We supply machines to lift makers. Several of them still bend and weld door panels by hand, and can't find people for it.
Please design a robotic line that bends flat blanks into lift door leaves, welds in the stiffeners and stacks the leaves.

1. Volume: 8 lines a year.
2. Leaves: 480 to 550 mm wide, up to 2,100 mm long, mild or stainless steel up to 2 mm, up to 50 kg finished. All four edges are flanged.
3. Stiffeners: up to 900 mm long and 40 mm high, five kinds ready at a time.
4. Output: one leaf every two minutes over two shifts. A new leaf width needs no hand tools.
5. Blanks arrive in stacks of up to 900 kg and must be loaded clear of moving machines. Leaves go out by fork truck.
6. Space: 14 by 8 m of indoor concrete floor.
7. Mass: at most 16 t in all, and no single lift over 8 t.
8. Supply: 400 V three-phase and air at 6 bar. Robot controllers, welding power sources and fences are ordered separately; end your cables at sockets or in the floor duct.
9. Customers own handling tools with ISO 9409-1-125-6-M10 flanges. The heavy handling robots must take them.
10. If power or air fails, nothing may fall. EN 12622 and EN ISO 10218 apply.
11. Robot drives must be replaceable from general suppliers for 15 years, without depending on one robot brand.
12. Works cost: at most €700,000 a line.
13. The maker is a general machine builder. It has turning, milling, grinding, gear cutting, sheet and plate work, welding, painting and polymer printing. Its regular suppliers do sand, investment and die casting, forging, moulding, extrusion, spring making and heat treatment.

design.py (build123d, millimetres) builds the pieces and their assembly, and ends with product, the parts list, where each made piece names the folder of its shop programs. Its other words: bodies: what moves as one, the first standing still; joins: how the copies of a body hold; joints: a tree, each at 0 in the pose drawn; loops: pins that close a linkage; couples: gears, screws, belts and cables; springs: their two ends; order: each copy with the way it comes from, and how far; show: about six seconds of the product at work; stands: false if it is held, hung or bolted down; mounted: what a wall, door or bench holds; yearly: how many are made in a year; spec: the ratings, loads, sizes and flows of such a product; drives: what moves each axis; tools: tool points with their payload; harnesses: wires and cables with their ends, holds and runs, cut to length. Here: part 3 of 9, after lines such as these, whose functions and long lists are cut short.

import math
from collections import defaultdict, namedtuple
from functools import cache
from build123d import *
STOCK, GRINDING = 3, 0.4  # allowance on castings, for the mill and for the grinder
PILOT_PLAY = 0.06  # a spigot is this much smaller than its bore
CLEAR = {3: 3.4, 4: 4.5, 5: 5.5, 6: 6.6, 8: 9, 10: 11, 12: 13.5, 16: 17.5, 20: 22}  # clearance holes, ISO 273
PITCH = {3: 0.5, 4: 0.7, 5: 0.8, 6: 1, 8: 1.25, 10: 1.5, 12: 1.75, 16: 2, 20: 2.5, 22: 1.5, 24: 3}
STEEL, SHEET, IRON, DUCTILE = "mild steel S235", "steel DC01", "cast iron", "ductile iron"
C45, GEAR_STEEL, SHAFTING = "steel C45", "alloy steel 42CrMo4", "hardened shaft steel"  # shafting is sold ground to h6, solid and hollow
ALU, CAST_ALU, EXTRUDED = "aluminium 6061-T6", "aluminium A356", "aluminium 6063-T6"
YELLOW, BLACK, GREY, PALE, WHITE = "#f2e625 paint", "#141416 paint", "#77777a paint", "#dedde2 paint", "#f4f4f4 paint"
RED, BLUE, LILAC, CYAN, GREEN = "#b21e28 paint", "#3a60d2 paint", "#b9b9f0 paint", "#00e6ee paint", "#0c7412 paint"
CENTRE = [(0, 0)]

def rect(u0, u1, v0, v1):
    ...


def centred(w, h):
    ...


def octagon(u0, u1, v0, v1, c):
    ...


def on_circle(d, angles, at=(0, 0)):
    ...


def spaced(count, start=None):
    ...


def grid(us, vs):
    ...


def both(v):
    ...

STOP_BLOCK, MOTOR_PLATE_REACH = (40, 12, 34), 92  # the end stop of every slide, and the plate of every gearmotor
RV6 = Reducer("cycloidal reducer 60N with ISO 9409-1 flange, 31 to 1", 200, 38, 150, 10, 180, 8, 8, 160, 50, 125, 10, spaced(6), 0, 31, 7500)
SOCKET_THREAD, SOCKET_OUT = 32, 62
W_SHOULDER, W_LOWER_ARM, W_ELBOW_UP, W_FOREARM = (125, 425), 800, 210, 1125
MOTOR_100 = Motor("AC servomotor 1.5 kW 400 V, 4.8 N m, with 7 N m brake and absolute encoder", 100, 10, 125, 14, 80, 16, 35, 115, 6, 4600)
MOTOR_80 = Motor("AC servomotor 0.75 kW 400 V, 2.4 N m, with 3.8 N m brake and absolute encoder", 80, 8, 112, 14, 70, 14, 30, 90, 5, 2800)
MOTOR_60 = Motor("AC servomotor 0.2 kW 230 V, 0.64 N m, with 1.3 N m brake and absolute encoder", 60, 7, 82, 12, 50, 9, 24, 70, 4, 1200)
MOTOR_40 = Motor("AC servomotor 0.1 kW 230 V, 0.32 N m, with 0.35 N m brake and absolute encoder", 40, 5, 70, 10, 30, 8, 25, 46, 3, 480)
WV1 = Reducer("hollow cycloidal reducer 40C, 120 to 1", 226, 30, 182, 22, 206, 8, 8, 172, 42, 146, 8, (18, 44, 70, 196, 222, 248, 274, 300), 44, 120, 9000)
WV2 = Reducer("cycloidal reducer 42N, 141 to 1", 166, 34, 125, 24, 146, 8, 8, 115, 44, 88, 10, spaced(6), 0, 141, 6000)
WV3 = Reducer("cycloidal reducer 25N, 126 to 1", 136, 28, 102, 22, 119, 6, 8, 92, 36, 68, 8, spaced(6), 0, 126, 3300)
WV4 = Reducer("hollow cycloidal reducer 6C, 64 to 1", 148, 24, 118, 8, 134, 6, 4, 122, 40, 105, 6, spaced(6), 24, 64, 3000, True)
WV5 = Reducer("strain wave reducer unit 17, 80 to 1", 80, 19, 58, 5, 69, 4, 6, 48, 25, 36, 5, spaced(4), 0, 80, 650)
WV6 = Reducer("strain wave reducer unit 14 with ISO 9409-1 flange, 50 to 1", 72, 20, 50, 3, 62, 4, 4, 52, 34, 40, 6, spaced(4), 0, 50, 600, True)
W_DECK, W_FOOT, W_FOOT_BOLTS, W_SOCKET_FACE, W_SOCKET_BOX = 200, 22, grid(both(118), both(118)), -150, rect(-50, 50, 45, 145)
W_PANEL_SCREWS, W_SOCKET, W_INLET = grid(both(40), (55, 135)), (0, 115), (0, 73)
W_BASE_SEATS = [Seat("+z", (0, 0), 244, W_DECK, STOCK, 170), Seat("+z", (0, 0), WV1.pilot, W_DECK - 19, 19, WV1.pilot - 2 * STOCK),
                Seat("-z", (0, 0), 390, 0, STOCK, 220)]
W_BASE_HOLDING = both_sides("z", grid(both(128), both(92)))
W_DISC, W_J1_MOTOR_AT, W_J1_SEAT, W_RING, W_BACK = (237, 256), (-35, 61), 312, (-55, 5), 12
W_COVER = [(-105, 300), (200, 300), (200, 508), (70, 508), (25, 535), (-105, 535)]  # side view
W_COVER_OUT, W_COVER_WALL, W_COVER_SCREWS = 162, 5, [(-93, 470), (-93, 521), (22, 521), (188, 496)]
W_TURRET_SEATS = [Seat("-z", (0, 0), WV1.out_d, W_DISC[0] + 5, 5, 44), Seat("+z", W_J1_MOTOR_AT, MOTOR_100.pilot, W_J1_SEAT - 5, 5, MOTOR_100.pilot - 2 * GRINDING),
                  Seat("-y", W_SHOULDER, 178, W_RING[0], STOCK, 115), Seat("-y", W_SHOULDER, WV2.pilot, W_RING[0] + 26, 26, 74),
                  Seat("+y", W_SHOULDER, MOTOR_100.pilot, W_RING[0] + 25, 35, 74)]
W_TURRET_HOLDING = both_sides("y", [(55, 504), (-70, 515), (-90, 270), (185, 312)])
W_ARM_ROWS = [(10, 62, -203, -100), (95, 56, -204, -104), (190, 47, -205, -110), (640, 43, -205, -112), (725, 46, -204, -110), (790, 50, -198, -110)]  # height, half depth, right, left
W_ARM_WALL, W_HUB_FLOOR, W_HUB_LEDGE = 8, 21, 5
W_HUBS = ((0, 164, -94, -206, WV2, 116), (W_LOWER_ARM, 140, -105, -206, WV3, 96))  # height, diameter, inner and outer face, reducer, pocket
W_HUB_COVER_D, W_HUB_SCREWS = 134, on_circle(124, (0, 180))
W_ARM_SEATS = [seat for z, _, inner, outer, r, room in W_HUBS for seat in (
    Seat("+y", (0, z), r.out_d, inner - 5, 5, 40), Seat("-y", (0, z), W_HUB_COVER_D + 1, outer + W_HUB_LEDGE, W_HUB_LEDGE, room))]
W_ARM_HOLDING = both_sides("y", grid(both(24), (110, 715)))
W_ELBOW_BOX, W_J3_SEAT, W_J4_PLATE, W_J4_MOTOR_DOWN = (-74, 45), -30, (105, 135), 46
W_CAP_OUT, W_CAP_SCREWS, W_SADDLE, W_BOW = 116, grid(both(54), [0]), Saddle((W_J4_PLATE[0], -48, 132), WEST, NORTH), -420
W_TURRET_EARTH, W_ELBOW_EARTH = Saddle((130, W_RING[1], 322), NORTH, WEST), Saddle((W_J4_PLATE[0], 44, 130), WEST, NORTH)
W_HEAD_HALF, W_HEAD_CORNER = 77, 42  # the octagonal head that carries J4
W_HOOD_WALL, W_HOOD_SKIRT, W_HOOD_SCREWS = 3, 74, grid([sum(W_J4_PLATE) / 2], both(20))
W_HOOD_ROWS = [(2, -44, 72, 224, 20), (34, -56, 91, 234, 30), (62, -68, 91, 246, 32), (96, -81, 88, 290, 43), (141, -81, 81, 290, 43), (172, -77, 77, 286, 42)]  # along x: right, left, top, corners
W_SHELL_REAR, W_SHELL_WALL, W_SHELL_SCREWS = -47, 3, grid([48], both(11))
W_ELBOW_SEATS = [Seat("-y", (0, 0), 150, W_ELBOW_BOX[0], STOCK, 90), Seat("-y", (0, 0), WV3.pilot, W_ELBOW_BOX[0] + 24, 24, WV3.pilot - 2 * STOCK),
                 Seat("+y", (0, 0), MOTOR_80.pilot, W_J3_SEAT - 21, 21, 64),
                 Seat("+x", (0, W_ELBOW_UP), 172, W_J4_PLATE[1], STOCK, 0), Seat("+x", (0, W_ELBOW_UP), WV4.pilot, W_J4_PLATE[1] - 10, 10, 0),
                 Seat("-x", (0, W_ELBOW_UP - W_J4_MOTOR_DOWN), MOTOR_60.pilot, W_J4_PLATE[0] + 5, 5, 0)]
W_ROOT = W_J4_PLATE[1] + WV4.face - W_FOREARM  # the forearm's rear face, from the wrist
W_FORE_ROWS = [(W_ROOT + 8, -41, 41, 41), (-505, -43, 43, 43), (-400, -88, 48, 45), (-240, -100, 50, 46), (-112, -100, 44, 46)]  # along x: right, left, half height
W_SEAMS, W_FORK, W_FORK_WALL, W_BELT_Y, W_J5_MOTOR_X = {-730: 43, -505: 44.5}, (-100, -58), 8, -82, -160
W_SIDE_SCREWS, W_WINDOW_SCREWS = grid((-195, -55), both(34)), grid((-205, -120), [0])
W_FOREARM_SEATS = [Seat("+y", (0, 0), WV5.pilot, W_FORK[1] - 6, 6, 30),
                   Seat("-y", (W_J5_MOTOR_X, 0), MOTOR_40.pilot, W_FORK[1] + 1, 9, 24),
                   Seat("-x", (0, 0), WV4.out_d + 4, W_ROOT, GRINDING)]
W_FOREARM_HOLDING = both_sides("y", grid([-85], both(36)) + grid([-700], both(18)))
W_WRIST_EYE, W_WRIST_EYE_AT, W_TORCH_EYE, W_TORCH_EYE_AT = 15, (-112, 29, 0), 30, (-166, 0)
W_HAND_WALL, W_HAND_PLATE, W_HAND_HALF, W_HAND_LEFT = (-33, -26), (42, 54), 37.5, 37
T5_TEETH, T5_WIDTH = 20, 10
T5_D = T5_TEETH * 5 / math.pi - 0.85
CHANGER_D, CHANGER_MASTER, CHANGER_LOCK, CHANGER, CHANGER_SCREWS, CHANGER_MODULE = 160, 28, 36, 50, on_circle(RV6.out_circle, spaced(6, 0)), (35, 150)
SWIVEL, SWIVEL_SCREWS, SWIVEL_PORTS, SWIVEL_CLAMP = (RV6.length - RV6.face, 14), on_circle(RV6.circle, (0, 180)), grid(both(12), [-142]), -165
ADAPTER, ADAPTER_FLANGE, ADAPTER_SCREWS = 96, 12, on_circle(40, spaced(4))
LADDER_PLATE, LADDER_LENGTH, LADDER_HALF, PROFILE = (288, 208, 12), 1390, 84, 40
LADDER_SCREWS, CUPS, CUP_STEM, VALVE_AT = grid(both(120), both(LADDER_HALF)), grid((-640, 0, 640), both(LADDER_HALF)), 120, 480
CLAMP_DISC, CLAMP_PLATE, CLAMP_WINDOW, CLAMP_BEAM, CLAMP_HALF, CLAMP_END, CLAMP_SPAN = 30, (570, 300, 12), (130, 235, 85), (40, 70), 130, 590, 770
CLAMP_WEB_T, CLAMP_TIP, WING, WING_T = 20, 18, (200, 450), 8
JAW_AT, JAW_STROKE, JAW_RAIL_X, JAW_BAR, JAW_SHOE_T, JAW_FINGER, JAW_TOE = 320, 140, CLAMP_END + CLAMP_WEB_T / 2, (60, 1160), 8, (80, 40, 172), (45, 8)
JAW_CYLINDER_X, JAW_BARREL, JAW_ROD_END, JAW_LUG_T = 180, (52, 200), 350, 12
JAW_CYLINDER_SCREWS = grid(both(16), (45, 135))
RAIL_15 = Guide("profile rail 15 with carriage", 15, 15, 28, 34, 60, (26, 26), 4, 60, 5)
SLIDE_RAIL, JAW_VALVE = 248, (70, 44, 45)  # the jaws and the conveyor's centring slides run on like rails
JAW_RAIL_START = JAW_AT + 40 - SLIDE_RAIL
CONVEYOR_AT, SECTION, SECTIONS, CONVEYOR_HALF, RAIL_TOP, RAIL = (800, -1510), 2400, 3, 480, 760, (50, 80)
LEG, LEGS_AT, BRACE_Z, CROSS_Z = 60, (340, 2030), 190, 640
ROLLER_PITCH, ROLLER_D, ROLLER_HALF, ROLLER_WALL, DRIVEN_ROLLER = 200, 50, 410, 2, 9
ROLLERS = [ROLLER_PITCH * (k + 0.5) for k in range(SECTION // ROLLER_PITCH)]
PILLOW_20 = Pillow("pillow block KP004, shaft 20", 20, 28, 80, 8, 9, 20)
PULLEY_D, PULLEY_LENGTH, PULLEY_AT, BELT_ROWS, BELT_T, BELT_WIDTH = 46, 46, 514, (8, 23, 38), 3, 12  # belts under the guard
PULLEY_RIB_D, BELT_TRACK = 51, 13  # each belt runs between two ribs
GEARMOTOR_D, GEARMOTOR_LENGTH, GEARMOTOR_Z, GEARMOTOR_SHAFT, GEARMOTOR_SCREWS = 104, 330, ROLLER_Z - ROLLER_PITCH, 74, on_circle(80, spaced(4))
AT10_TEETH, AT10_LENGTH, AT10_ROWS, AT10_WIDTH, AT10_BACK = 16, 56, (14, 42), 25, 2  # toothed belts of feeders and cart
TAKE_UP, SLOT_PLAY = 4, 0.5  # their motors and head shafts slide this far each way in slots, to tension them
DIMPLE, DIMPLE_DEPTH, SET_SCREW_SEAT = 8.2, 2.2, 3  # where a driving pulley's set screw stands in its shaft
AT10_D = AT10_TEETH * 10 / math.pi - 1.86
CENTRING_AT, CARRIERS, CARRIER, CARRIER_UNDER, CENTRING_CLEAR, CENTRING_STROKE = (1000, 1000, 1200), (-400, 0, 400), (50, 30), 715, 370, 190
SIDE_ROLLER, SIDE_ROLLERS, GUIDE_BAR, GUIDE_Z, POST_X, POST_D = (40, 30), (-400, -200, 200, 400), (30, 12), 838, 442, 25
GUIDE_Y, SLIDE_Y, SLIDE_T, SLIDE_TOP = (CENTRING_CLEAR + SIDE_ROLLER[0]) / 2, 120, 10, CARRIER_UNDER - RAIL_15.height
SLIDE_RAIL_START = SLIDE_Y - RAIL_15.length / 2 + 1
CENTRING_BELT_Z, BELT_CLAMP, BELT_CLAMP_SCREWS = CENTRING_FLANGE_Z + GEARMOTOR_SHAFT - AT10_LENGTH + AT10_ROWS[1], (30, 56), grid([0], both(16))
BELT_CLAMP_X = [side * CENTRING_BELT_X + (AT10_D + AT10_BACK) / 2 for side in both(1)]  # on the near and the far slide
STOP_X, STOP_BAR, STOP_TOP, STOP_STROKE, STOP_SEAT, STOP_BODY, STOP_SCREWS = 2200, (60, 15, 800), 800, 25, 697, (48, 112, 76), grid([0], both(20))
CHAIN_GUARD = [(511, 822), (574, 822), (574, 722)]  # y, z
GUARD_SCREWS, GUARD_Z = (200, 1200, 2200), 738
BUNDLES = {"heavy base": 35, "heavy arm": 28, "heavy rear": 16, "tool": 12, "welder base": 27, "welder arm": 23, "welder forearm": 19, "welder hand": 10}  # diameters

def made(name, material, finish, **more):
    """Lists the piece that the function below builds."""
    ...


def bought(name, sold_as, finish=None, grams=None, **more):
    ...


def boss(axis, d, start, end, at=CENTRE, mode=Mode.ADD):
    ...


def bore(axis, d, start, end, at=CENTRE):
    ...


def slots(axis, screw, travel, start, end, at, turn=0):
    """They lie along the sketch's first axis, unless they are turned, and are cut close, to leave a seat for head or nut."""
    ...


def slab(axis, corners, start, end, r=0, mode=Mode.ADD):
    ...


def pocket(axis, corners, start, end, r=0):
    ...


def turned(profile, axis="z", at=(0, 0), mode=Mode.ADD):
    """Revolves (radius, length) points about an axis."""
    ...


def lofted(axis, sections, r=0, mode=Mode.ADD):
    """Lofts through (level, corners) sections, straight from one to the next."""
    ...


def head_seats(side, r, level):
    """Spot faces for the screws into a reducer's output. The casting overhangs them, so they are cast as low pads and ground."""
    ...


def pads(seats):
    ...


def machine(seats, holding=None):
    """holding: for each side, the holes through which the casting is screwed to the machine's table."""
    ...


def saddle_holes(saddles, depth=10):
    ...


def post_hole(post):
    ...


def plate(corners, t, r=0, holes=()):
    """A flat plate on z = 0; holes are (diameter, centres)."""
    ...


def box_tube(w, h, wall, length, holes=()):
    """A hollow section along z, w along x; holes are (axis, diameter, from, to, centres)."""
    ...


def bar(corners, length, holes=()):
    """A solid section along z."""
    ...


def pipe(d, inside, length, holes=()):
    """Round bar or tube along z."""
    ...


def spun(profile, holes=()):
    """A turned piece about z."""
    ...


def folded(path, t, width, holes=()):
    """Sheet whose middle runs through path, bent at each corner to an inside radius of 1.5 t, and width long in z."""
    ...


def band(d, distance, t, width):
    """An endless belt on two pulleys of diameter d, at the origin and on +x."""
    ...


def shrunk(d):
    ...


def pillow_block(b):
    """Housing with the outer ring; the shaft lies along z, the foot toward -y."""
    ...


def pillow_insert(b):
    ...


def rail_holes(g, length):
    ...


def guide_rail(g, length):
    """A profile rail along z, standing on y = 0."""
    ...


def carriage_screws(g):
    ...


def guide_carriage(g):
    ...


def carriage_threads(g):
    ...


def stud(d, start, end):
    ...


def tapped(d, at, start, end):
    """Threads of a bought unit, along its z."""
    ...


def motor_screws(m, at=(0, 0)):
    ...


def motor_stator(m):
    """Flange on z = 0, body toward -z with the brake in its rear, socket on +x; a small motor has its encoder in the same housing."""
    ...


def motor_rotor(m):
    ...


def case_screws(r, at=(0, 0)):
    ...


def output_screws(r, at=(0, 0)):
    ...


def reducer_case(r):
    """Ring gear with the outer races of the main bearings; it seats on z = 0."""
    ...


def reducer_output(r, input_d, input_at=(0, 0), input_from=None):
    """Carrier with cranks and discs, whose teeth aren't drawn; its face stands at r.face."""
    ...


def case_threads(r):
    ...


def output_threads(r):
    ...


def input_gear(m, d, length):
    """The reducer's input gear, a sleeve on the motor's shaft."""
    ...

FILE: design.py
@cache
def welder_base_casting():
    with BuildPart() as p:
        slab("z", centred(280, 280), -STOCK, W_FOOT, 24)
        lofted("z", [(W_FOOT - 1, octagon(-136, 136, -136, 136, 76)), (W_DECK - 20, octagon(-119, 119, -119, 119, 68))], 20)
        boss("z", 236, W_DECK - 21, W_DECK + STOCK)
        slab("x", W_SOCKET_BOX, W_SOCKET_FACE, -112, 10)
        lofted("z", [(-STOCK, octagon(-124, 124, -124, 124, 70)), (W_DECK - 30, octagon(-106, 106, -106, 106, 62)), (W_DECK - 18, octagon(-90, 90, -90, 90, 52))], 16, Mode.SUBTRACT)
        bore("z", WV1.pilot - 2 * STOCK, W_DECK - 40, W_DECK + STOCK)
        bore("z", 18, -STOCK, 6, W_BASE_HOLDING["-z"])
        pocket("x", rect(-29, 29, 53, 139), W_SOCKET_FACE, -90, 20)
    return p.part


@made("Welder base", IRON, PALE)
def make_welder_base():
    with BuildPart() as p:
        add(welder_base_casting())
        machine(W_BASE_SEATS, W_BASE_HOLDING)
        bore("z", CLEAR[16], 0, W_FOOT, W_FOOT_BOLTS)
        bore("z", WV1.screw, W_DECK - 15, W_DECK, case_screws(WV1))
        bore("x", 6, W_SOCKET_FACE, W_SOCKET_FACE + 14, W_PANEL_SCREWS)
    return p.part


@made("Welder socket panel", STEEL, GREY)
def make_welder_socket_panel():
    return plate(W_SOCKET_BOX, 3, 10, [(CLEAR[6], W_PANEL_SCREWS), (SOCKET_THREAD + 0.3, [W_SOCKET]), (22.3, [W_INLET])])


@bought("Welding inlet", "panel coupling for a coaxial torch cable: 200 A, gas and wire", "brass", 160, threads=stud(22, 3, -12))
def make_welding_inlet():
    return spun([(4, -12), (11, -12), (11, 3), (15, 3), (15, 30), (4, 30)])


W_TURRET_PADS = head_seats("+z", WV1, W_DISC[1])


@cache
def welder_turret_casting():
    (x, y), pad = W_J1_MOTOR_AT, MOTOR_100.square / 2
    with BuildPart() as p:
        turned([(0, W_DISC[0]), (111, W_DISC[0]), (109, W_DISC[1]), (0, W_DISC[1])])
        slab("y", [(40, W_DISC[1] - 2), (98, W_DISC[1] - 2), (190, 380), (42, 420)], W_RING[0] + 3, W_RING[1] - 2)
        boss("y", 172, W_RING[0] - STOCK, W_RING[1], [W_SHOULDER])
        slab("y", W_COVER, W_RING[1] - W_BACK, W_RING[1], 14)
        slab("y", rect(-100, -55, W_DISC[1] - 2, 305), W_RING[1] - W_BACK + 1, W_RING[1] - 1)
        boss("z", 62, W_DISC[1] - 2, W_J1_SEAT - 14, [W_J1_MOTOR_AT])
        slab("z", rect(x - pad, x + pad, y - pad, y + pad), W_J1_SEAT - 15, W_J1_SEAT, 8)
        pads(W_TURRET_PADS)
        bore("z", 40, W_DISC[0], W_J1_SEAT, [W_J1_MOTOR_AT])
        bore("z", MOTOR_100.pilot - 2 * GRINDING, W_J1_SEAT - 5, W_J1_SEAT, [W_J1_MOTOR_AT])
        bore("z", WV1.bore, W_DISC[0], W_DISC[1] + 1)
        pocket("y", rect(-30, 34, 280, 370), W_RING[1] - W_BACK, W_RING[1], 12)  # cable way
        bore("y", WV2.pilot - 2 * STOCK, W_RING[0] - STOCK, W_RING[0] + 23, [W_SHOULDER])
        bore("y", 74, W_RING[0], W_RING[1], [W_SHOULDER])
    return p.part


@made("Welder turret", IRON, PALE)
def make_welder_turret():
    with BuildPart() as p:
        add(welder_turret_casting())
        machine(W_TURRET_SEATS + W_TURRET_PADS, W_TURRET_HOLDING)
        bore("z", CLEAR[WV1.out_screw], *W_DISC, output_screws(WV1))
        bore("z", MOTOR_100.screw, W_J1_SEAT - 15, W_J1_SEAT, motor_screws(MOTOR_100, W_J1_MOTOR_AT))
        bore("y", WV2.screw, W_RING[0], W_RING[0] + 17, case_screws(WV2, W_SHOULDER))
        bore("y", MOTOR_100.screw, W_RING[1] - 12, W_RING[1], motor_screws(MOTOR_100, W_SHOULDER))
        bore("y", CLEAR[5], W_RING[1] - W_BACK, W_RING[1], W_COVER_SCREWS)
        post_hole(W_TURRET_EARTH)
    return p.part


def cover_outline(inset):
    """The shoulder cover's side view, drawn in by inset."""
    (x0, z0), (x1, _), (_, z1), (x2, _), (x3, z2), _ = W_COVER
    return [(x0 + inset, z0 + inset), (x1 - inset, z0 + inset), (x1 - inset, z1 - inset), (x2 - 0.28 * inset, z1 - inset), (x3 - 0.28 * inset, z2 - inset), (x0 + inset, z2 - inset)]


@cache
def shoulder_cover_casting():
    w, rim = W_COVER_WALL, W_RING[1]
    with BuildPart() as p:
        lofted("y", [(rim, cover_outline(0)), (W_COVER_OUT - 12, cover_outline(3)), (W_COVER_OUT, cover_outline(14))], 14)
        lofted("y", [(rim, cover_outline(w)), (W_COVER_OUT - 14, cover_outline(3 + w)), (W_COVER_OUT - w, cover_outline(16))], 9, Mode.SUBTRACT)
        pocket("y", rect(-89, 40, 290, 316), rim, 118)  # clears the J1 motor's pad
        boss("y", 20, rim, rim + 18, W_COVER_SCREWS)
    return p.part


@made("Shoulder cover", CAST_ALU, YELLOW)
def make_shoulder_cover():
    with BuildPart() as p:
        add(shoulder_cover_casting())
        bore("y", 5, W_RING[1], W_RING[1] + 11, W_COVER_SCREWS)
    return p.part


@cache
def welder_arm_casting():
    section = lambda half, y0, y1, wall=0: octagon(wall - half, half - wall, y0 + wall, y1 - wall, 12 - wall / 2)
    with BuildPart() as p:
        lofted("z", [(z, section(*row)) for z, *row in W_ARM_ROWS])
        for z, d, inner, outer, _, _ in W_HUBS:
            turned([(0, inner), (d / 2 - 8, inner), (d / 2, inner - 20), (d / 2, outer), (0, outer)], "y", (0, z))
        lofted("z", [(z, section(*row, W_ARM_WALL)) for z, *row in W_ARM_ROWS[1:-1]], mode=Mode.SUBTRACT)
        for (z, _, inner, outer, _, room), reach in zip(W_HUBS, (W_ARM_ROWS[1][0] + 5, W_ARM_ROWS[-2][0] - 5)):
            bore("y", room, outer, inner - W_HUB_FLOOR, [(0, z)])
            bore("y", 40, outer, inner, [(0, z)])
            pocket("z", rect(-32, 32, outer + 14, inner - W_HUB_FLOOR - 1), min(z, reach), max(z, reach), 8)  # cable way
    return p.part


@made("Welder lower arm", CAST_ALU, PALE)
def make_welder_lower_arm():
    with BuildPart() as p:
        add(welder_arm_casting())
        machine(W_ARM_SEATS, W_ARM_HOLDING)
        for z, _, inner, outer, r, _ in W_HUBS:
            bore("y", CLEAR[r.out_screw], inner - W_HUB_FLOOR, inner, output_screws(r, (0, z)))
            bore("y", 4, outer, outer + W_HUB_LEDGE + 12, [(x, z + v) for x, v in W_HUB_SCREWS])
    return p.part


@made("Welder hub cover", STEEL, PALE)
def make_welder_hub_cover():
    return pipe(W_HUB_COVER_D, W_TORCH_EYE, 2, [("z", CLEAR[4], 0, 2, W_HUB_SCREWS)])


@cache
def welder_elbow_casting():
    (right, left), (rear, front), up = W_ELBOW_BOX, W_J4_PLATE, W_ELBOW_UP
    with BuildPart() as p:
        boss("y", 142, right - STOCK, W_J3_SEAT)
        slab("y", centred(126, 116), W_J3_SEAT - 1, left, 14)
        slab("y", [(30, 45), (60, -10), (front - 2, 70), (front - 2, 118), (rear - 8, 118), (70, 72)], -62, left - 3)
        h, c = W_HEAD_HALF, W_HEAD_CORNER
        slab("x", [(-66, 100), (50, 100), (h, up - 30, 30), (h, up + h - c, 12), (h - c, up + h, 12), (c - h, up + h, 12), (-h, up + h - c, 12), (-h, up - 30, 30)], rear, front + STOCK)
        pocket("y", centred(92, 102), W_J3_SEAT, left, 8)
        pocket("y", [(74, 36), (front - 12, 76), (front - 12, 92), (rear - 10, 92), (74, 60)], -50, left, 3)
        bore("y", WV3.pilot - 2 * STOCK, right - STOCK, right + 21)
        bore("y", 64, right, W_J3_SEAT)
        bore("x", WV4.bore + 2, rear, front + STOCK, [(0, up)])
    return p.part


@made("Welder elbow", IRON, PALE)
def make_welder_elbow():
    j4_motor = (0, W_ELBOW_UP - W_J4_MOTOR_DOWN)
    with BuildPart() as p:
        add(welder_elbow_casting())
        machine(W_ELBOW_SEATS)
        bore("y", WV3.screw, W_ELBOW_BOX[0], W_ELBOW_BOX[0] + 13, case_screws(WV3))
        bore("y", MOTOR_80.screw, W_J3_SEAT - 13, W_J3_SEAT, motor_screws(MOTOR_80))
        bore("y", 4, W_ELBOW_BOX[1] - 10, W_ELBOW_BOX[1], W_CAP_SCREWS)
        bore("x", CLEAR[WV4.screw], *W_J4_PLATE, case_screws(WV4, (0, W_ELBOW_UP)))
        bore("x", 17, *W_J4_PLATE, [j4_motor])
        bore("x", MOTOR_60.screw, W_J4_PLATE[0], W_J4_PLATE[0] + 9, motor_screws(MOTOR_60, j4_motor))
        bore("z", 4, W_ELBOW_UP + W_HEAD_HALF - 10, W_ELBOW_UP + W_HEAD_HALF, W_HOOD_SCREWS)
        saddle_holes([W_SADDLE])
        post_hole(W_ELBOW_EARTH)
    return p.part


@made("Elbow cap", "ASA", "#f2e625 plastic")
def make_elbow_cap():
    rim = W_ELBOW_BOX[1]
    with BuildPart() as p:
        lofted("y", [(rim, centred(126, 116)), (W_CAP_OUT - 12, centred(122, 112)), (W_CAP_OUT, centred(100, 90))], 16)
        lofted("y", [(rim, centred(116, 106)), (W_CAP_OUT - 14, centred(112, 102)), (W_CAP_OUT - 5, centred(96, 86))], 11, Mode.SUBTRACT)
        for x, z in W_CAP_SCREWS:
            slab("y", rect(x - 7, x + 6, z - 9, z + 9) if x > 0 else rect(x - 6, x + 7, z - 9, z + 9), rim, rim + 8)
        pocket("y", rect(-20, 20, 45, 70), rim, rim + 30)  # cable way
        bore("y", CLEAR[4], W_ELBOW_BOX[1], W_ELBOW_BOX[1] + 8, W_CAP_SCREWS)
        for side in both(1):
            pocket("y", rect(side * 49, side * 70, -5, 5), W_ELBOW_BOX[1] + 8, W_CAP_OUT)
    return p.part


def hood_section(right, left, top, corner, inset=0):
    """Open downward; drawn in by inset."""
    right, left, top, corner, skirt = right + inset, left - inset, top - inset, corner - 0.6 * inset, W_HOOD_SKIRT - inset
    return [(right, skirt), (left, skirt), (left, top - corner, 10 - inset), (left - corner, top, 10 - inset), (right + corner, top, 10 - inset), (right, top - corner, 10 - inset)]

@made("Elbow hood", "ASA", "#dedde2 plastic")
def make_elbow_hood():
    """It comes down over the head, and shuts in J4's motor, reducer and cables."""
    w, up, rear, front = W_HOOD_WALL, W_ELBOW_UP, W_HOOD_ROWS[0][0], W_HOOD_ROWS[-1][0]
    with BuildPart() as p:
        lofted("x", [(x, hood_section(*row)) for x, *row in W_HOOD_ROWS])
        lofted("x", [(min(max(x, rear + w), front - w), hood_section(*row, w)) for x, *row in W_HOOD_ROWS], mode=Mode.SUBTRACT)
        pocket("y", [(118, 60), (front + 1, 60), (front + 1, 150), (160, 150)], -100, 100)
        pocket("x", [(-64, 60), (64, 60), (64, up + 64, 63), (-64, up + 64, 63)], front - w - 1, front)  # round the forearm's root
        pocket("x", [(-18, 60), (80, 60), (80, 112), (30, 112, 10), (18, up + 8, 14), (-18, up + 8, 14)], rear, rear + w + 1)  # for the loop of cable behind the motor and the lead of J3
        pocket("y", [(60, 60), (103, 60), (103, 156, 18), (60, 156, 18)], -100, -50)  # for the bow of cable
        bore("z", CLEAR[4], up + W_HEAD_HALF - 1, up + W_HEAD_HALF + w, W_HOOD_SCREWS)
    return p.part


W_FORK_OUTLINE = [(-215, -45), (45, -45, 44), (45, 45, 44), (-215, 45)]


@cache
def welder_forearm_casting():
    section = lambda y0, y1, half, wall=0: octagon(y0 + wall, y1 - wall, wall - half, half - wall, 20 - wall / 2)
    wall_y = W_FORK[1] - W_FORK_WALL
    with BuildPart() as p:
        boss("x", WV4.out_d + 2, W_ROOT - GRINDING, W_ROOT + 10)
        lofted("x", [(x, section(*row)) for x, *row in W_FORE_ROWS], 10)
        for x, half in W_SEAMS.items():
            slab("x", section(-half, half, half), x - 4, x + 4, 10)
        slab("y", W_FORK_OUTLINE, W_FORK[0] - 1, W_FORK[1])
        slab("y", rect(-214, -113, -34, 34), 30, 52, 8)
        lofted("x", [(W_ROOT - STOCK, section(*W_FORE_ROWS[0][1:], 6)), *((x, section(*row, 6)) for x, *row in W_FORE_ROWS[1:3]), (-235, section(-92, 50, 46, 6))], 6, Mode.SUBTRACT)
        pocket("x", octagon(W_FORK[1], 38, -39, 39, 14), -240, -119)
        pocket("y", rect(-196, -128, -27, 27), 20, 52, 6)  # window for the J5 motor
        pocket("y", rect(-190, 30, -27, 27), W_FORK[0] - 1, wall_y, 24)  # room for the belt
        bore("y", 30, wall_y - 1, W_FORK[1])
        bore("y", 24, wall_y - 1, W_FORK[1], [(W_J5_MOTOR_X, 0)])
    return p.part


@made("Welder forearm", CAST_ALU, YELLOW)
def make_welder_forearm():
    with BuildPart() as p:
        add(welder_forearm_casting())
        machine(W_FOREARM_SEATS, W_FOREARM_HOLDING)
        bore("x", CLEAR[WV4.out_screw], W_ROOT, W_ROOT + 10, output_screws(WV4))
        bore("x", W_WRIST_EYE, -120, W_WRIST_EYE_AT[0], [W_WRIST_EYE_AT[1:]])  # cable way
        bore("y", WV5.screw, W_FORK[1] - 9, W_FORK[1], case_screws(WV5))
        bore("y", MOTOR_40.screw, W_FORK[1] - W_FORK_WALL, W_FORK[1], motor_screws(MOTOR_40, (W_J5_MOTOR_X, 0)))
        bore("y", 4, W_FORK[0] - 1, W_FORK[0] + 12, W_SIDE_SCREWS)
        bore("y", 4, 42, 52, W_WINDOW_SCREWS)
    return p.part


@made("Belt cover", STEEL, YELLOW)
def make_belt_cover():
    return plate([(-212, -42, 8), (42, -42, 41), (42, 42, 41), (-212, 42, 8)], 2, holes=[(CLEAR[4], W_SIDE_SCREWS)])


@made("Motor lid", STEEL, YELLOW)
def make_motor_lid():
    return plate(rect(-214, -113, -34, 34), 3, 8, [(CLEAR[4], W_WINDOW_SCREWS), (W_TORCH_EYE, [W_TORCH_EYE_AT])])


@made("Welder wrist", ALU, PALE)
def make_welder_wrist():
    h = W_HAND_HALF
    with BuildPart() as p:
        slab("y", rect(-26, W_HAND_PLATE[1], -h, h), *W_HAND_WALL)
        slab("x", rect(W_HAND_WALL[0], W_HAND_LEFT, -h, h), *W_HAND_PLATE)
        bore("x", MOTOR_40.pilot, *W_HAND_PLATE)
        bore("x", WV6.pilot, W_HAND_PLATE[1] - 3.5, W_HAND_PLATE[1])
        bore("x", CLEAR[WV6.screw], *W_HAND_PLATE, case_screws(WV6))
        bore("x", MOTOR_40.screw, *W_HAND_PLATE, motor_screws(MOTOR_40))
        bore("y", CLEAR[WV5.out_screw], *W_HAND_WALL, output_screws(WV5))
        bore("y", 4, W_HAND_LEFT - 10, W_HAND_LEFT, W_SHELL_SCREWS)
    return p.part


@made("Wrist shell", "ASA", "#dedde2 plastic")
def make_wrist_shell():
    """It shuts in J6's motor, and its tongue lies on the edge of the wrist's plate."""
    w, (front, face), rim, out = W_SHELL_WALL, W_HAND_PLATE, W_HAND_WALL[1], W_HAND_LEFT + W_SHELL_WALL
    outline = lambda inset: [(W_SHELL_REAR + inset, inset - W_HAND_HALF, 32 - inset), (front, inset - W_HAND_HALF), (front, W_HAND_HALF - inset), (W_SHELL_REAR + inset, W_HAND_HALF - inset, 32 - inset)]
    with BuildPart() as p:
        lofted("y", [(rim, outline(0)), (out - 10, outline(0)), (out, outline(9))])
        lofted("y", [(rim, outline(w)), (out - 11.5, outline(w)), (out - w, outline(10.5))], mode=Mode.SUBTRACT)
        slab("y", [(front - 1, -20), (face - 0.5, -20, 4), (face - 0.5, 20, 4), (front - 1, 20)], out - w, out)
        pocket("y", rect(-28, 0, -12, 12), out - w, out, 5)  # for the motor's plug
        bore("y", CLEAR[4], out - w, out, W_SHELL_SCREWS)
    return p.part


TORCH_HOLDER = 44


@made("Torch holder", ALU, "aluminium")
def make_torch_holder():
    return spun([(0, 0), (27, 0), (27, 8), (14, 8), (14, TORCH_HOLDER), (0, TORCH_HOLDER)],
                [("z", CLEAR[6], 0, 8, output_screws(WV6)), ("z", 16, TORCH_HOLDER - 26, TORCH_HOLDER)])


TORCH_BODY, TORCH_NECK, TORCH_BEND = 290, 170, 26


@bought("Torch", "robot MIG torch 350 A with collision sensor and bent neck", "#c4c0c8 plastic", 1900, threads=stud(16, 0, -22))
def make_torch():
    with BuildPart() as p:
        turned([(0, -22), (8, -22), (8, 0), (25, 0), (25, 30), (35, 42), (35, 150), (30, 165), (30, 195), (24, 205), (24, 232), (17, 245), (17, 268), (9, TORCH_BODY - 10), (9, TORCH_BODY), (0, TORCH_BODY)])
        with Locations(Pos(0, 0, TORCH_BODY - 4) * Rot(TORCH_BEND, 0, 0)):
            add(spun([(0, 0), (7.5, 0), (7.5, TORCH_NECK - 85), (11, TORCH_NECK - 80), (11, TORCH_NECK - 20), (7, TORCH_NECK), (0, TORCH_NECK)]))
    return p.part


def t5_pulley(hole):
    with BuildPart() as p:
        boss("z", T5_D, -T5_WIDTH / 2 - 0.5, T5_WIDTH / 2 + 0.5)
        bore("z", 2.4, -T5_WIDTH, T5_WIDTH, on_circle(T5_D - 0.4, spaced(T5_TEETH)))
        for side in both(1):
            boss("z", T5_D + 6, side * (T5_WIDTH / 2 + 0.5), side * (T5_WIDTH / 2 + 1.5))
        bore("z", shrunk(hole), -T5_WIDTH, T5_WIDTH)
    return p.part


@bought("Wrist pulley", "timing pulley T5, 20 teeth, bore 8, steel", "steel", 66)
def make_wrist_pulley():
    return t5_pulley(MOTOR_40.shaft)


@bought("Wrist belt", "timing belt T5, 5 mm pitch, 10 wide, 420 long", "black rubber", 9)
def make_wrist_belt():
    return band(T5_D, -W_J5_MOTOR_X, 1.6, T5_WIDTH)


@bought("Shoulder motor stator", MOTOR_100.name, BLACK, 0.74 * MOTOR_100.grams)
def make_shoulder_motor_stator():
    return motor_stator(MOTOR_100)


@bought("Shoulder motor rotor", MOTOR_100.name, "steel", 0.26 * MOTOR_100.grams)
def make_shoulder_motor_rotor():
    return motor_rotor(MOTOR_100)


@bought("Elbow motor stator", MOTOR_80.name, BLACK, 0.74 * MOTOR_80.grams)
def make_elbow_motor_stator():
    return motor_stator(MOTOR_80)


@bought("Elbow motor rotor", MOTOR_80.name, "steel", 0.26 * MOTOR_80.grams)
def make_elbow_motor_rotor():
    return motor_rotor(MOTOR_80)


@bought("Roll motor stator", MOTOR_60.name, BLACK, 0.74 * MOTOR_60.grams)
def make_roll_motor_stator():
    return motor_stator(MOTOR_60)


@bought("Roll motor rotor", MOTOR_60.name, "steel", 0.26 * MOTOR_60.grams)
def make_roll_motor_rotor():
    return motor_rotor(MOTOR_60)


@bought("Hand motor stator", MOTOR_40.name, BLACK, 0.74 * MOTOR_40.grams)
def make_hand_motor_stator():
    return motor_stator(MOTOR_40)


@bought("Hand motor rotor", MOTOR_40.name, "steel", 0.26 * MOTOR_40.grams)
def make_hand_motor_rotor():
    return motor_rotor(MOTOR_40)


@bought("W1 reducer case", WV1.name, BLACK, 0.38 * WV1.grams)
def make_w1_reducer_case():
    return reducer_case(WV1)


@bought("W1 reducer output", WV1.name, "steel", 0.6 * WV1.grams, threads=output_threads(WV1))
def make_w1_reducer_output():
    return reducer_output(WV1, 22, W_J1_MOTOR_AT, (12, WV1.face))


@bought("W1 input gear", WV1.name, "steel")
def make_w1_input_gear():
    return input_gear(MOTOR_100, 22, W_J1_SEAT - W_DECK - 13)


@bought("W2 reducer case", WV2.name, BLACK, 0.38 * WV2.grams)
def make_w2_reducer_case():
    return reducer_case(WV2)


@bought("W2 reducer output", WV2.name, "steel", 0.6 * WV2.grams, threads=output_threads(WV2))
def make_w2_reducer_output():
    return reducer_output(WV2, 22)


@bought("W2 input gear", WV2.name, "steel")
def make_w2_input_gear():
    return input_gear(MOTOR_100, 22, 85)


@bought("W3 reducer case", WV3.name, BLACK, 0.38 * WV3.grams)
def make_w3_reducer_case():
    return reducer_case(WV3)


@bought("W3 reducer output", WV3.name, "steel", 0.6 * WV3.grams, threads=output_threads(WV3))
def make_w3_reducer_output():
    return reducer_output(WV3, 20)


@bought("W3 input gear", WV3.name, "steel")
def make_w3_input_gear():
    return input_gear(MOTOR_80, 20, 66)


@bought("W4 reducer case", WV4.name, PALE, 0.38 * WV4.grams, threads=case_threads(WV4))
def make_w4_reducer_case():
    return reducer_case(WV4)


@bought("W4 reducer output", WV4.name, "steel", 0.6 * WV4.grams, threads=output_threads(WV4))
def make_w4_reducer_output():
    with BuildPart() as p:
        add(reducer_output(WV4, WV4.bore))
        turned(rect(W_J4_MOTOR_DOWN - 7.1, WV4.pilot / 2, -WV4.sunk, 12), mode=Mode.SUBTRACT)  # the input gear meshes here
    return p.part


@bought("W4 input gear", WV4.name, "steel")
def make_w4_input_gear():
    return input_gear(MOTOR_60, 14, 41)


@bought("W5 reducer case", WV5.name, BLACK, 0.38 * WV5.grams)
def make_w5_reducer_case():
    return reducer_case(WV5)


@bought("W5 reducer output", WV5.name, "steel", 0.6 * WV5.grams, threads=output_threads(WV5))
def make_w5_reducer_output():
    return reducer_output(WV5, 8)


@bought("W5 input gear", WV5.name, "steel")
def make_w5_input_gear():
    return spun([(0, -32), (4, -32), (4, WV5.length - 4), (0, WV5.length - 4)])


@bought("W6 reducer case", WV6.name, BLACK, 0.38 * WV6.grams, threads=case_threads(WV6))
def make_w6_reducer_case():
    return reducer_case(WV6)


@bought("W6 reducer output", WV6.name, "steel", 0.6 * WV6.grams, threads=output_threads(WV6))
def make_w6_reducer_output():
    return reducer_output(WV6, 14)


@bought("W6 input gear", WV6.name, "steel")
def make_w6_input_gear():
    return input_gear(MOTOR_40, 14, 28.5)


# ---------------------------------------------------------------- grippers
TOOL_CHANGER = "swivel tool changer ISO 9409-1-125, 200 kg, ball lock that stays shut without air, with lock valve, one air passage and eight slip rings"


@bought("Changer swivel", TOOL_CHANGER, "black anodised aluminium", 1100)
def make_changer_swivel():
    """The ring that hands air and signals to the turning half, so that no cable winds round J6."""
    (top, bottom), y = SWIVEL, SWIVEL_PORTS[0][1]
    with BuildPart() as p:
        boss("z", RV6.d, top, bottom)
        slab("z", rect(-28, 28, y - 14, -85), top, bottom, 6)
        slab("z", rect(-12, 12, y + 12, y + 16), SWIVEL_CLAMP, top)
        slab("z", [(-12, y + 16), (-12, y - 12, 11), (12, y - 12, 11), (12, y + 16)], SWIVEL_CLAMP - 8, SWIVEL_CLAMP + 8)
        bore("z", BUNDLES["tool"], SWIVEL_CLAMP - 8, SWIVEL_CLAMP + 8, [(0, y)])
        bore("z", CHANGER_D + 0.2, top, bottom)
        bore("z", CLEAR[8], top, bottom, SWIVEL_SCREWS)
        bore("z", 14, bottom - 9, bottom, SWIVEL_SCREWS)
    return p.part


@bought("Changer robot half", TOOL_CHANGER, "black anodised aluminium", 2400)
def make_changer_robot_half():
    """Mates with ISO 9409-1-125-6-M10; its boss carries the ring of locking balls, pushed out behind the tool half's race."""
    r, (half, reach) = 40 - PILOT_PLAY / 2, CHANGER_MODULE
    with BuildPart() as p:
        turned([(0, -6), (r - 1, -6), (r, -5), (r, 0), (CHANGER_D / 2, 0), (CHANGER_D / 2, CHANGER_MASTER), (35, CHANGER_MASTER), (35, CHANGER_LOCK), (38, CHANGER_LOCK), (38, 40), (36, 42), (0, 42)])
        slab("z", rect(-half, half, 71, reach), SWIVEL[1] + 2, CHANGER_MASTER, 3)
        bore("z", CLEAR[10], 0, CHANGER_MASTER, output_screws(RV6))
        bore("z", 18, 16, CHANGER_MASTER, output_screws(RV6))
    return p.part


@bought("Changer tool half", TOOL_CHANGER, "#74747f paint", 1300, threads=tapped(10, CHANGER_SCREWS, CHANGER, CHANGER_MASTER))
def make_changer_tool_half():
    """A ring round the hardened lock race, with a ring groove in its face and the contact module."""
    r, (half, reach) = CHANGER_D / 2, CHANGER_MODULE
    with BuildPart() as p:
        turned([(35.05, CHANGER_MASTER), (r - 2, CHANGER_MASTER), (r, CHANGER_MASTER + 2), (r, CHANGER), (40, CHANGER), (40, CHANGER_LOCK), (35.05, CHANGER_LOCK)])
        slab("z", rect(-half, half, 71, reach), CHANGER_MASTER, CHANGER, 3)
        turned(rect(46, 49, CHANGER_MASTER, CHANGER_MASTER + 2), mode=Mode.SUBTRACT)
        bore("z", 18, CHANGER_MASTER, CHANGER, output_screws(RV6))
        bore("z", 10, CHANGER_MASTER, CHANGER, CHANGER_SCREWS)
        bore("z", 8, CHANGER_MASTER, CHANGER_MASTER + 8, grid((-18, 0, 18), (110, 130)))
    return p.part


@made("Gripper adapter", ALU, YELLOW)
def make_gripper_adapter():
    """Mates with ISO 9409-1-125-6-M10."""
    length = ADAPTER - CHANGER
    return spun([(0, -6), (39, -6), (40 - PILOT_PLAY / 2, -5), (40 - PILOT_PLAY / 2, 0), (74, 0), (74, ADAPTER_FLANGE), (32, ADAPTER_FLANGE), (32, length), (0, length)],
                [("z", CLEAR[10], 0, ADAPTER_FLANGE, CHANGER_SCREWS), ("z", 10, length - 22, length, ADAPTER_SCREWS)])


@made("Ladder plate", STEEL, YELLOW)
def make_ladder_plate():
    return plate(centred(*LADDER_PLATE[:2]), LADDER_PLATE[2], 4, [(CLEAR[10], ADAPTER_SCREWS), (CLEAR[8], LADDER_SCREWS)])


def slotted_profile():
    """A 40 x 40 extrusion with a slot in each of two opposite sides."""
    h = PROFILE / 2
    side = [(h, -h), (h, -4), (h - 6, -4), (h - 6, 4), (h, 4)]
    return [(x, y) for x, y in side] + [(h, h)] + [(-x, -y) for x, y in side] + [(-h, -h)]


@made("Ladder rail", EXTRUDED, "aluminium")
def make_ladder_rail():
    middle, h = LADDER_LENGTH / 2, PROFILE / 2
    return bar(slotted_profile(), LADDER_LENGTH, [("y", 8, h - 18, h, grid([0], [middle + x for x in both(120)])), ("y", 12, -h, 4, grid([0], [middle + x for x, _ in CUPS[::2]])),
                                                  ("y", 6, h - 13, h, grid([0], [middle + x for x in both(VALVE_AT)])),
                                                  ("x", CLEAR[8], -h, h, grid(both(11), (h, LADDER_LENGTH - h)))])


@made("Ladder rung", EXTRUDED, "aluminium")
def make_ladder_rung():
    """The mouths of its threads are opened for the screws' plain shanks."""
    length = 2 * LADDER_HALF - PROFILE
    return bar(slotted_profile(), length, [("z", d, a, b, grid([0], both(11))) for d, deep in ((8, 32), (CLEAR[8], 4)) for a, b in ((0, deep), (length - deep, length))])


@bought("Suction cup", "vacuum suction cup 100 mm on sprung stem M12, nitrile, 470 N", "#d8d8e6 plastic", 330, threads=stud(12, 0, 20))
def make_suction_cup():
    return spun([(0, 20), (6, 20), (6, 0), (13, 0), (13, -55), (8, -55), (8, 26 - CUP_STEM), (20, 24 - CUP_STEM), (24, 14 - CUP_STEM), (50, 3 - CUP_STEM), (50, -CUP_STEM),
                 (46, -CUP_STEM), (20, 9 - CUP_STEM), (0, 9 - CUP_STEM)])


@bought("Vacuum generator", "vacuum ejector with 24 V valve, check valve and vacuum switch", "#c8500c plastic", 900)
def make_vacuum_generator():
    with BuildPart() as p:
        slab("z", centred(40, 2 * LADDER_HALF + 24), 0, 5, 4)
        slab("x", rect(-34, 34, -25, 46), -65, 65, 5)
        bore("z", CLEAR[6], 0, 5, grid([0], both(LADDER_HALF)))
    return p.part


@made("Clamp gripper disc", ALU, "#141416 paint")
def make_clamp_gripper_disc():
    """Mates with ISO 9409-1-125-6-M10."""
    return spun([(20, -6), (39, -6), (40 - PILOT_PLAY / 2, -5), (40 - PILOT_PLAY / 2, 0), (90, 0), (90, CLAMP_DISC), (20, CLAMP_DISC)], [("z", CLEAR[10], 0, CLAMP_DISC, CHANGER_SCREWS)])


@made("Clamp gripper plate", STEEL, YELLOW)
def make_clamp_gripper_plate():
    near, far, half = CLAMP_WINDOW
    with BuildPart() as p:
        slab("z", centred(*CLAMP_PLATE[:2]), 0, CLAMP_PLATE[2], 5)
        for side in both(1):
            pocket("z", rect(side * near, side * far, -half, half), 0, CLAMP_PLATE[2], 10)
        bore("z", CLEAR[10], 0, CLAMP_PLATE[2], [(y, x) for x, y in CHANGER_SCREWS])
        bore("z", 5, 0, CLAMP_PLATE[2], grid([0], both(32)))
    return p.part


@bought("Jaw valve", "5/2 solenoid valve 24 V, shutting the jaws when off, with inlet check valve, two pairs of outlets and two switch inputs", "#0f5a2a plastic", 320)
def make_jaw_valve():
    with BuildPart() as p:
        slab("z", centred(*JAW_VALVE[:2]), -JAW_VALVE[2], 0, 3)
        slab("z", centred(16, 78), -5, 0, 3)
        bore("z", CLEAR[5], -5, 0, grid([0], both(32)))
    return p.part


@made("Clamp gripper beam", STEEL, YELLOW)
def make_clamp_gripper_beam():
    return box_tube(*CLAMP_BEAM, 3, 2 * CLAMP_END)


@made("Clamp gripper end", STEEL, YELLOW)
def make_clamp_gripper_end():
    """An end beam: as deep as the long beams between them, and tapering to its tips; the jaws' rails lie on its lower edge."""
    tip, root, h = CLAMP_SPAN / 2, CLAMP_HALF + CLAMP_BEAM[0] / 2 + 5, CLAMP_BEAM[1]
    with BuildPart() as p:
        slab("z", [(-tip, 0), (tip, 0), (tip, CLAMP_TIP), (root, h), (-root, h), (-tip, CLAMP_TIP)], 0, CLAMP_WEB_T)
        pocket("z", rect(-95, 95, 16, h - 14), 0, CLAMP_WEB_T, 12)
        for side in both(1):
            pocket("z", [(side * 165, 17), (side * 270, 17), (side * 270, 30), (side * 165, h - 17)], 0, CLAMP_WEB_T, 6)
            bore("y", RAIL_15.screw, 0, 11, grid([side * (JAW_RAIL_START + z) for z in rail_holes(RAIL_15, SLIDE_RAIL)], [CLAMP_WEB_T / 2]))
    return p.part


@made("Gripper wing", STEEL, YELLOW)
def make_gripper_wing():
    """Reaches over the middle of a jaw, and guards it when the gripper is laid down."""
    w, reach = WING
    with BuildPart() as p:
        slab("z", rect(-w / 2, w / 2, CLAMP_HALF - CLAMP_BEAM[0] / 2, reach), 0, WING_T, 4)
        pocket("z", rect(-65, 65, 185, 345), 0, WING_T, 10)
    return p.part


@made("Wing gusset", STEEL, YELLOW)
def make_wing_gusset():
    length, h = WING[1] - CLAMP_HALF - CLAMP_BEAM[0] / 2 - 6, CLAMP_BEAM[1] - 7
    with BuildPart() as p:
        slab("z", [(0, 0), (length, 0), (length, 8), (20, h), (0, h)], 0, WING_T)
        pocket("z", [(25, 12), (165, 12), (165, 21), (25, h - 15)], 0, WING_T, 4)
    return p.part


@made("Cylinder bracket", STEEL, YELLOW)
def make_cylinder_bracket():
    rear = JAW_AT - JAW_BAR[0] / 2 - JAW_LUG_T - JAW_ROD_END
    return plate(centred(60, 2 * CLAMP_HALF + CLAMP_BEAM[0]), WING_T, 4, [(CLEAR[6], around((0, rear), JAW_CYLINDER_SCREWS))])


@made("Jaw bar", STEEL, CYAN)
def make_jaw_bar():
    return box_tube(JAW_BAR[0], JAW_BAR[0], 3, JAW_BAR[1])


@made("Jaw lug", STEEL, CYAN)
def make_jaw_lug():
    return plate(rect(-25, 25, -62, 17), JAW_LUG_T, 3, [(10, CENTRE)])


@made("Jaw shoe", STEEL, GREY)
def make_jaw_shoe():
    return plate(rect(-80, JAW_FINGER[0] / 2, -JAW_BAR[0] / 2, JAW_BAR[0] / 2), JAW_SHOE_T, holes=[(CLEAR[4], carriage_screws(RAIL_15))])


@made("Jaw finger", STEEL, GREY)
def make_jaw_finger():
    return box_tube(*JAW_FINGER[:2], 3, JAW_FINGER[2])


@made("Jaw toe", STEEL, GREY)
def make_jaw_toe():
    """Closes the finger, and goes under the leaf between two rollers."""
    w, t, _ = JAW_FINGER
    return plate(rect(-w / 2, w / 2, -t / 2 - JAW_TOE[0], t / 2), JAW_TOE[1], 6)


JAW_CYLINDER = "air cylinder 40 x 140 with reed switches, 750 N at 6 bar"


@bought("Jaw cylinder", JAW_CYLINDER, "aluminium", 950,
        threads=[{"male": False, "d": 6, "pitch": 1, "from": [x, JAW_BARREL[0] / 2, z], "to": [x, JAW_BARREL[0] / 2 - 10, z]} for x, z in JAW_CYLINDER_SCREWS])
def make_jaw_cylinder():
    w, length = JAW_BARREL
    return bar(centred(w, w), length, [("z", 16.1, 4, length), ("y", 6, w / 2 - 10, w / 2, JAW_CYLINDER_SCREWS)])


@bought("Jaw cylinder rod", JAW_CYLINDER, "chrome", 380, threads=stud(10, JAW_ROD_END, JAW_ROD_END + 10))
def make_jaw_cylinder_rod():
    return spun([(0, 4.1 + JAW_STROKE), (8, 4.1 + JAW_STROKE), (8, JAW_ROD_END), (5, JAW_ROD_END), (5, JAW_ROD_END + 10), (0, JAW_ROD_END + 10)])


@bought("Guide carriage", RAIL_15.name, "steel", 180, threads=carriage_threads(RAIL_15))
def make_guide_carriage():
    return guide_carriage(RAIL_15)


# ---------------------------------------------------------------- conveyor
@made("Leg foot", STEEL, GREY)
def make_leg_foot():
    return plate(centred(70, 110), 8, 4, [(CLEAR[10], grid([0], both(43)))])


@made("Conveyor leg", STEEL, GREY)
def make_conveyor_leg():
    return box_tube(LEG, LEG, 3, RAIL_TOP - RAIL[1] - 8)


@made("Conveyor cross tube", STEEL, "#a8a8ac paint")
def make_conveyor_cross_tube():
    return box_tube(40, 50, 3, 2 * CONVEYOR_HALF - LEG)


@made("Conveyor brace", STEEL, GREY)
def make_conveyor_brace():
    return box_tube(40, 50, 3, LEGS_AT[1] - LEGS_AT[0] - LEG)


@made("Conveyor rail", STEEL, GREY)
def make_conveyor_rail():
    spots = grid([0], [x + dx for x in ROLLERS for dx in both(PILLOW_20.bolts / 2)])
    return box_tube(*RAIL, 8, SECTION - 2, [("y", PILLOW_20.screw, RAIL[1] / 2 - 8, RAIL[1] / 2, [(u, z - 1) for u, z in spots])])


@made("Roller tube", STEEL, GREEN)
def make_roller_tube():
    return pipe(ROLLER_D, ROLLER_D - 2 * ROLLER_WALL, 2 * ROLLER_HALF)


def roller_stub(end):
    """Welded into the tube's end; z = 0 at that end. The other end keeps its centre hole."""
    plug, r = ROLLER_D / 2 - ROLLER_WALL - 0.1, PILLOW_20.shaft / 2
    shoulder = CONVEYOR_HALF - ROLLER_HALF - PILLOW_20.width / 2 - 2
    return spun([(0, -12), (plug - 1, -12), (plug, -11), (plug, 0), (24, 0), (24, 6), (14, 6), (14, shoulder), (r, shoulder), (r, end - 1), (r - 1, end), (2, end), (0, end - 3.5)])


@made("Roller stub", STEEL, "steel")
def make_roller_stub():
    return roller_stub(CONVEYOR_HALF - ROLLER_HALF + 15)


@made("Roller drive stub", STEEL, "steel")
def make_roller_drive_stub():
    return roller_stub(PULLEY_AT + PULLEY_LENGTH - ROLLER_HALF)


def at10_pulley(shaft):
    with BuildPart() as p:
        boss("z", AT10_D, 0, AT10_LENGTH)
        bore("z", 4.6, 0, AT10_LENGTH, on_circle(AT10_D - 0.6, spaced(AT10_TEETH)))
        bore("z", shaft + PILOT_PLAY, 0, AT10_LENGTH)
        bore("x", 8, 0, AT10_D / 2, [(0, AT10_LENGTH / 2)])
    return p.part


def at10_thread(shaft):
    return [{"male": False, "d": 8, "pitch": PITCH[8], "from": [shaft / 2, 0, AT10_LENGTH / 2], "to": [AT10_D / 2 - 1, 0, AT10_LENGTH / 2]}]


@bought("Toothed pulley", "timing pulley AT10, 16 teeth, 56 long, bore 20, steel", "blackened steel", threads=at10_thread(PILLOW_20.shaft))
def make_toothed_pulley():
    return at10_pulley(PILLOW_20.shaft)


@made("Belt pulley", C45, "blackened steel")
def make_belt_pulley():
    r, rib, hole = PULLEY_D / 2, PULLEY_RIB_D / 2, (PILLOW_20.shaft + PILOT_PLAY) / 2
    with BuildPart() as p:
        turned([(hole + 0.5, 0), (rib, 0), (rib, PULLEY_LENGTH), (hole + 0.5, PULLEY_LENGTH), (hole, PULLEY_LENGTH - 0.5), (hole, 0.5)])
        for z in BELT_ROWS:
            turned(rect(r, rib, z - BELT_TRACK / 2, z + BELT_TRACK / 2), mode=Mode.SUBTRACT)
        bore("x", 8, 0, r, [(0, PULLEY_LENGTH / 2)])
    return p.part


@bought("Pillow block housing", PILLOW_20.name, "blackened steel", 190)
def make_pillow_block_housing():
    return pillow_block(PILLOW_20)


@bought("Pillow block insert", PILLOW_20.name, "steel", 70)
def make_pillow_block_insert():
    return pillow_insert(PILLOW_20)


@bought("Roller belt", "elastic flat drive belt 12 x 540", "black rubber")
def make_roller_belt():
    return band(PULLEY_D, ROLLER_PITCH, BELT_T, BELT_WIDTH)


GEARMOTOR = "geared motor 400 V 0.37 kW with its cable, 20 to 1, 45 N m, 70 rpm"


@bought("Gearmotor", GEARMOTOR, PALE, 8200, threads=tapped(8, GEARMOTOR_SCREWS, 0, -16))
def make_gearmotor():
    r = GEARMOTOR_D / 2
    with BuildPart() as p:
        slab("z", centred(GEARMOTOR_D, GEARMOTOR_D), -90, 0, 10)
        turned([(0, -90), (r - 2, -90), (r - 2, 70 - GEARMOTOR_LENGTH), (r, 70 - GEARMOTOR_LENGTH), (r, -GEARMOTOR_LENGTH, 14), (0, -GEARMOTOR_LENGTH)])
        boss("z", 20, -GEARMOTOR_LENGTH - 15, -GEARMOTOR_LENGTH)  # cable gland
        bore("z", PILLOW_20.shaft + 0.1, -60, 0)
        bore("z", 8, -16, 0, GEARMOTOR_SCREWS)
    return p.part


def flatted_shaft():
    r = PILLOW_20.shaft / 2
    with BuildPart() as p:
        boss("z", 2 * r, -59.9, GEARMOTOR_SHAFT)
        pocket("z", rect(r - SET_SCREW_SEAT, r, -r, r), GEARMOTOR_SHAFT - 42, GEARMOTOR_SHAFT)  # flat for the set screw
    return p.part


@bought("Gearmotor shaft", GEARMOTOR, "steel", 300)
def make_gearmotor_shaft():
    return flatted_shaft()


@made("Motor plate", STEEL, GREY)
def make_motor_plate():
    with BuildPart() as p:
        slab("z", rect(-60, 60, -60, MOTOR_PLATE_REACH), 0, 8, 4)
        bore("z", 30, 0, 8)
        slots("z", 8, 2 * TAKE_UP, 0, 8, GEARMOTOR_SCREWS)
    return p.part


@made("Belt guard", SHEET, "#e6e2c8 paint")
def make_belt_guard():
    return folded(CHAIN_GUARD, 2, SECTION - 2, [("x", CLEAR[6], 572, 576, grid([GUARD_Z], GUARD_SCREWS))])


@made("Guard post", STEEL, GREY)
def make_guard_post():
    length = CHAIN_GUARD[1][0] - 1 - CONVEYOR_HALF - RAIL[0] / 2
    return pipe(20, 0, length, [("z", 6, length - 16, length)])


@made("Guide carrier", STEEL, "#f4f0c0 paint")
def make_guide_carrier():
    """One drilling pattern: for two slide rails under it, and for the stop's cylinder on its middle."""
    half, under = CONVEYOR_HALF - RAIL[0] / 2, -CARRIER[1] / 2
    spots = [half + side * (SLIDE_RAIL_START + z) for side in both(1) for z in rail_holes(RAIL_15, SLIDE_RAIL)]
    stop = around((0, half), STOP_SCREWS)  # its screws pass the lower wall with their heads, and bear on the upper one
    return box_tube(*CARRIER, 4, 2 * half, [("y", RAIL_15.screw, under, under + 4, grid([0], spots)), ("y", 15, under, under + 4, stop), ("y", CLEAR[8], -under - 4, -under, stop)])


@bought("Slide rail", RAIL_15.name, "steel", 355)
def make_slide_rail():
    return guide_rail(RAIL_15, SLIDE_RAIL)


@made("Centring slide", STEEL, "#f0b49c paint")
def make_centring_slide():
    """A bar between the two carriages, with an arm for each post."""
    end, root, arm = POST_X + 20, CARRIERS[2] - 25, GUIDE_Y + 20
    half = [(end, SLIDE_Y - 30, 6), (end, arm, 12), (POST_X - 20, arm, 12), (root, SLIDE_Y + 30, 12)]
    screws = [(x + u, SLIDE_Y + v) for x in CARRIERS[::2] for u, v in carriage_screws(RAIL_15)]
    clamps = [spot for x in BELT_CLAMP_X for spot in around((x, SLIDE_Y), BELT_CLAMP_SCREWS)]
    return plate(half + [(-x, *rest) for x, *rest in half[::-1]], SLIDE_T, holes=[(CLEAR[4], screws), (CLEAR[8], grid(both(POST_X), [GUIDE_Y]) + clamps)])


@bought("Belt clamp", "clamp block for timing belt AT10, 25 wide, with a toothed slot", "aluminium", 220, threads=tapped(8, BELT_CLAMP_SCREWS, 0, -14))
def make_belt_clamp():
    """It hangs from z = 0, and the belt is pushed up into its slot."""
    level, half = CENTRING_BELT_Z - SLIDE_TOP + SLIDE_T, AT10_WIDTH / 2
    with BuildPart() as p:
        slab("z", centred(*BELT_CLAMP), level - half - 4, 0, 2)
        pocket("z", centred(AT10_BACK, BELT_CLAMP[1]), level - half - 4, level + half)
        bore("z", 8, -14, 0, BELT_CLAMP_SCREWS)
    return p.part

@made("Guide post", STEEL, "#b01010 paint")
def make_guide_post():
    length = GUIDE_Z - SLIDE_TOP
    return pipe(POST_D, 0, length, [("z", 8, 0, 20), ("z", 8, length - 20, length)])


@made("Guide rail", STEEL, WHITE)
def make_guide_rail():
    half = POST_X + 20
    return bar(rect(-GUIDE_BAR[0] / 2, GUIDE_BAR[0] / 2, 0, GUIDE_BAR[1]), 2 * half, [("y", CLEAR[8], 0, GUIDE_BAR[1], grid([0], [half + x for x in (*SIDE_ROLLERS, *both(POST_X))]))])


SIDE_ROLLER_UNIT = "guide roller 40 x 30, polyurethane on ball bearings, on an M8 stud"


@bought("Side roller stud", SIDE_ROLLER_UNIT, "brass", 45, threads=stud(8, 0, 22))
def make_side_roller_stud():
    low = -SIDE_ROLLER[1] - 2
    return spun([(0, 22), (4, 22), (4, 0), (9, 0), (9, -1.9), (6, -1.9), (6, low - 0.1), (9, low - 0.1), (9, low - 4), (0, low - 4)])


@bought("Side roller", SIDE_ROLLER_UNIT, "black plastic", 70)
def make_side_roller():
    return spun(rect(6.04, SIDE_ROLLER[0] / 2, -SIDE_ROLLER[1] - 2, -2))
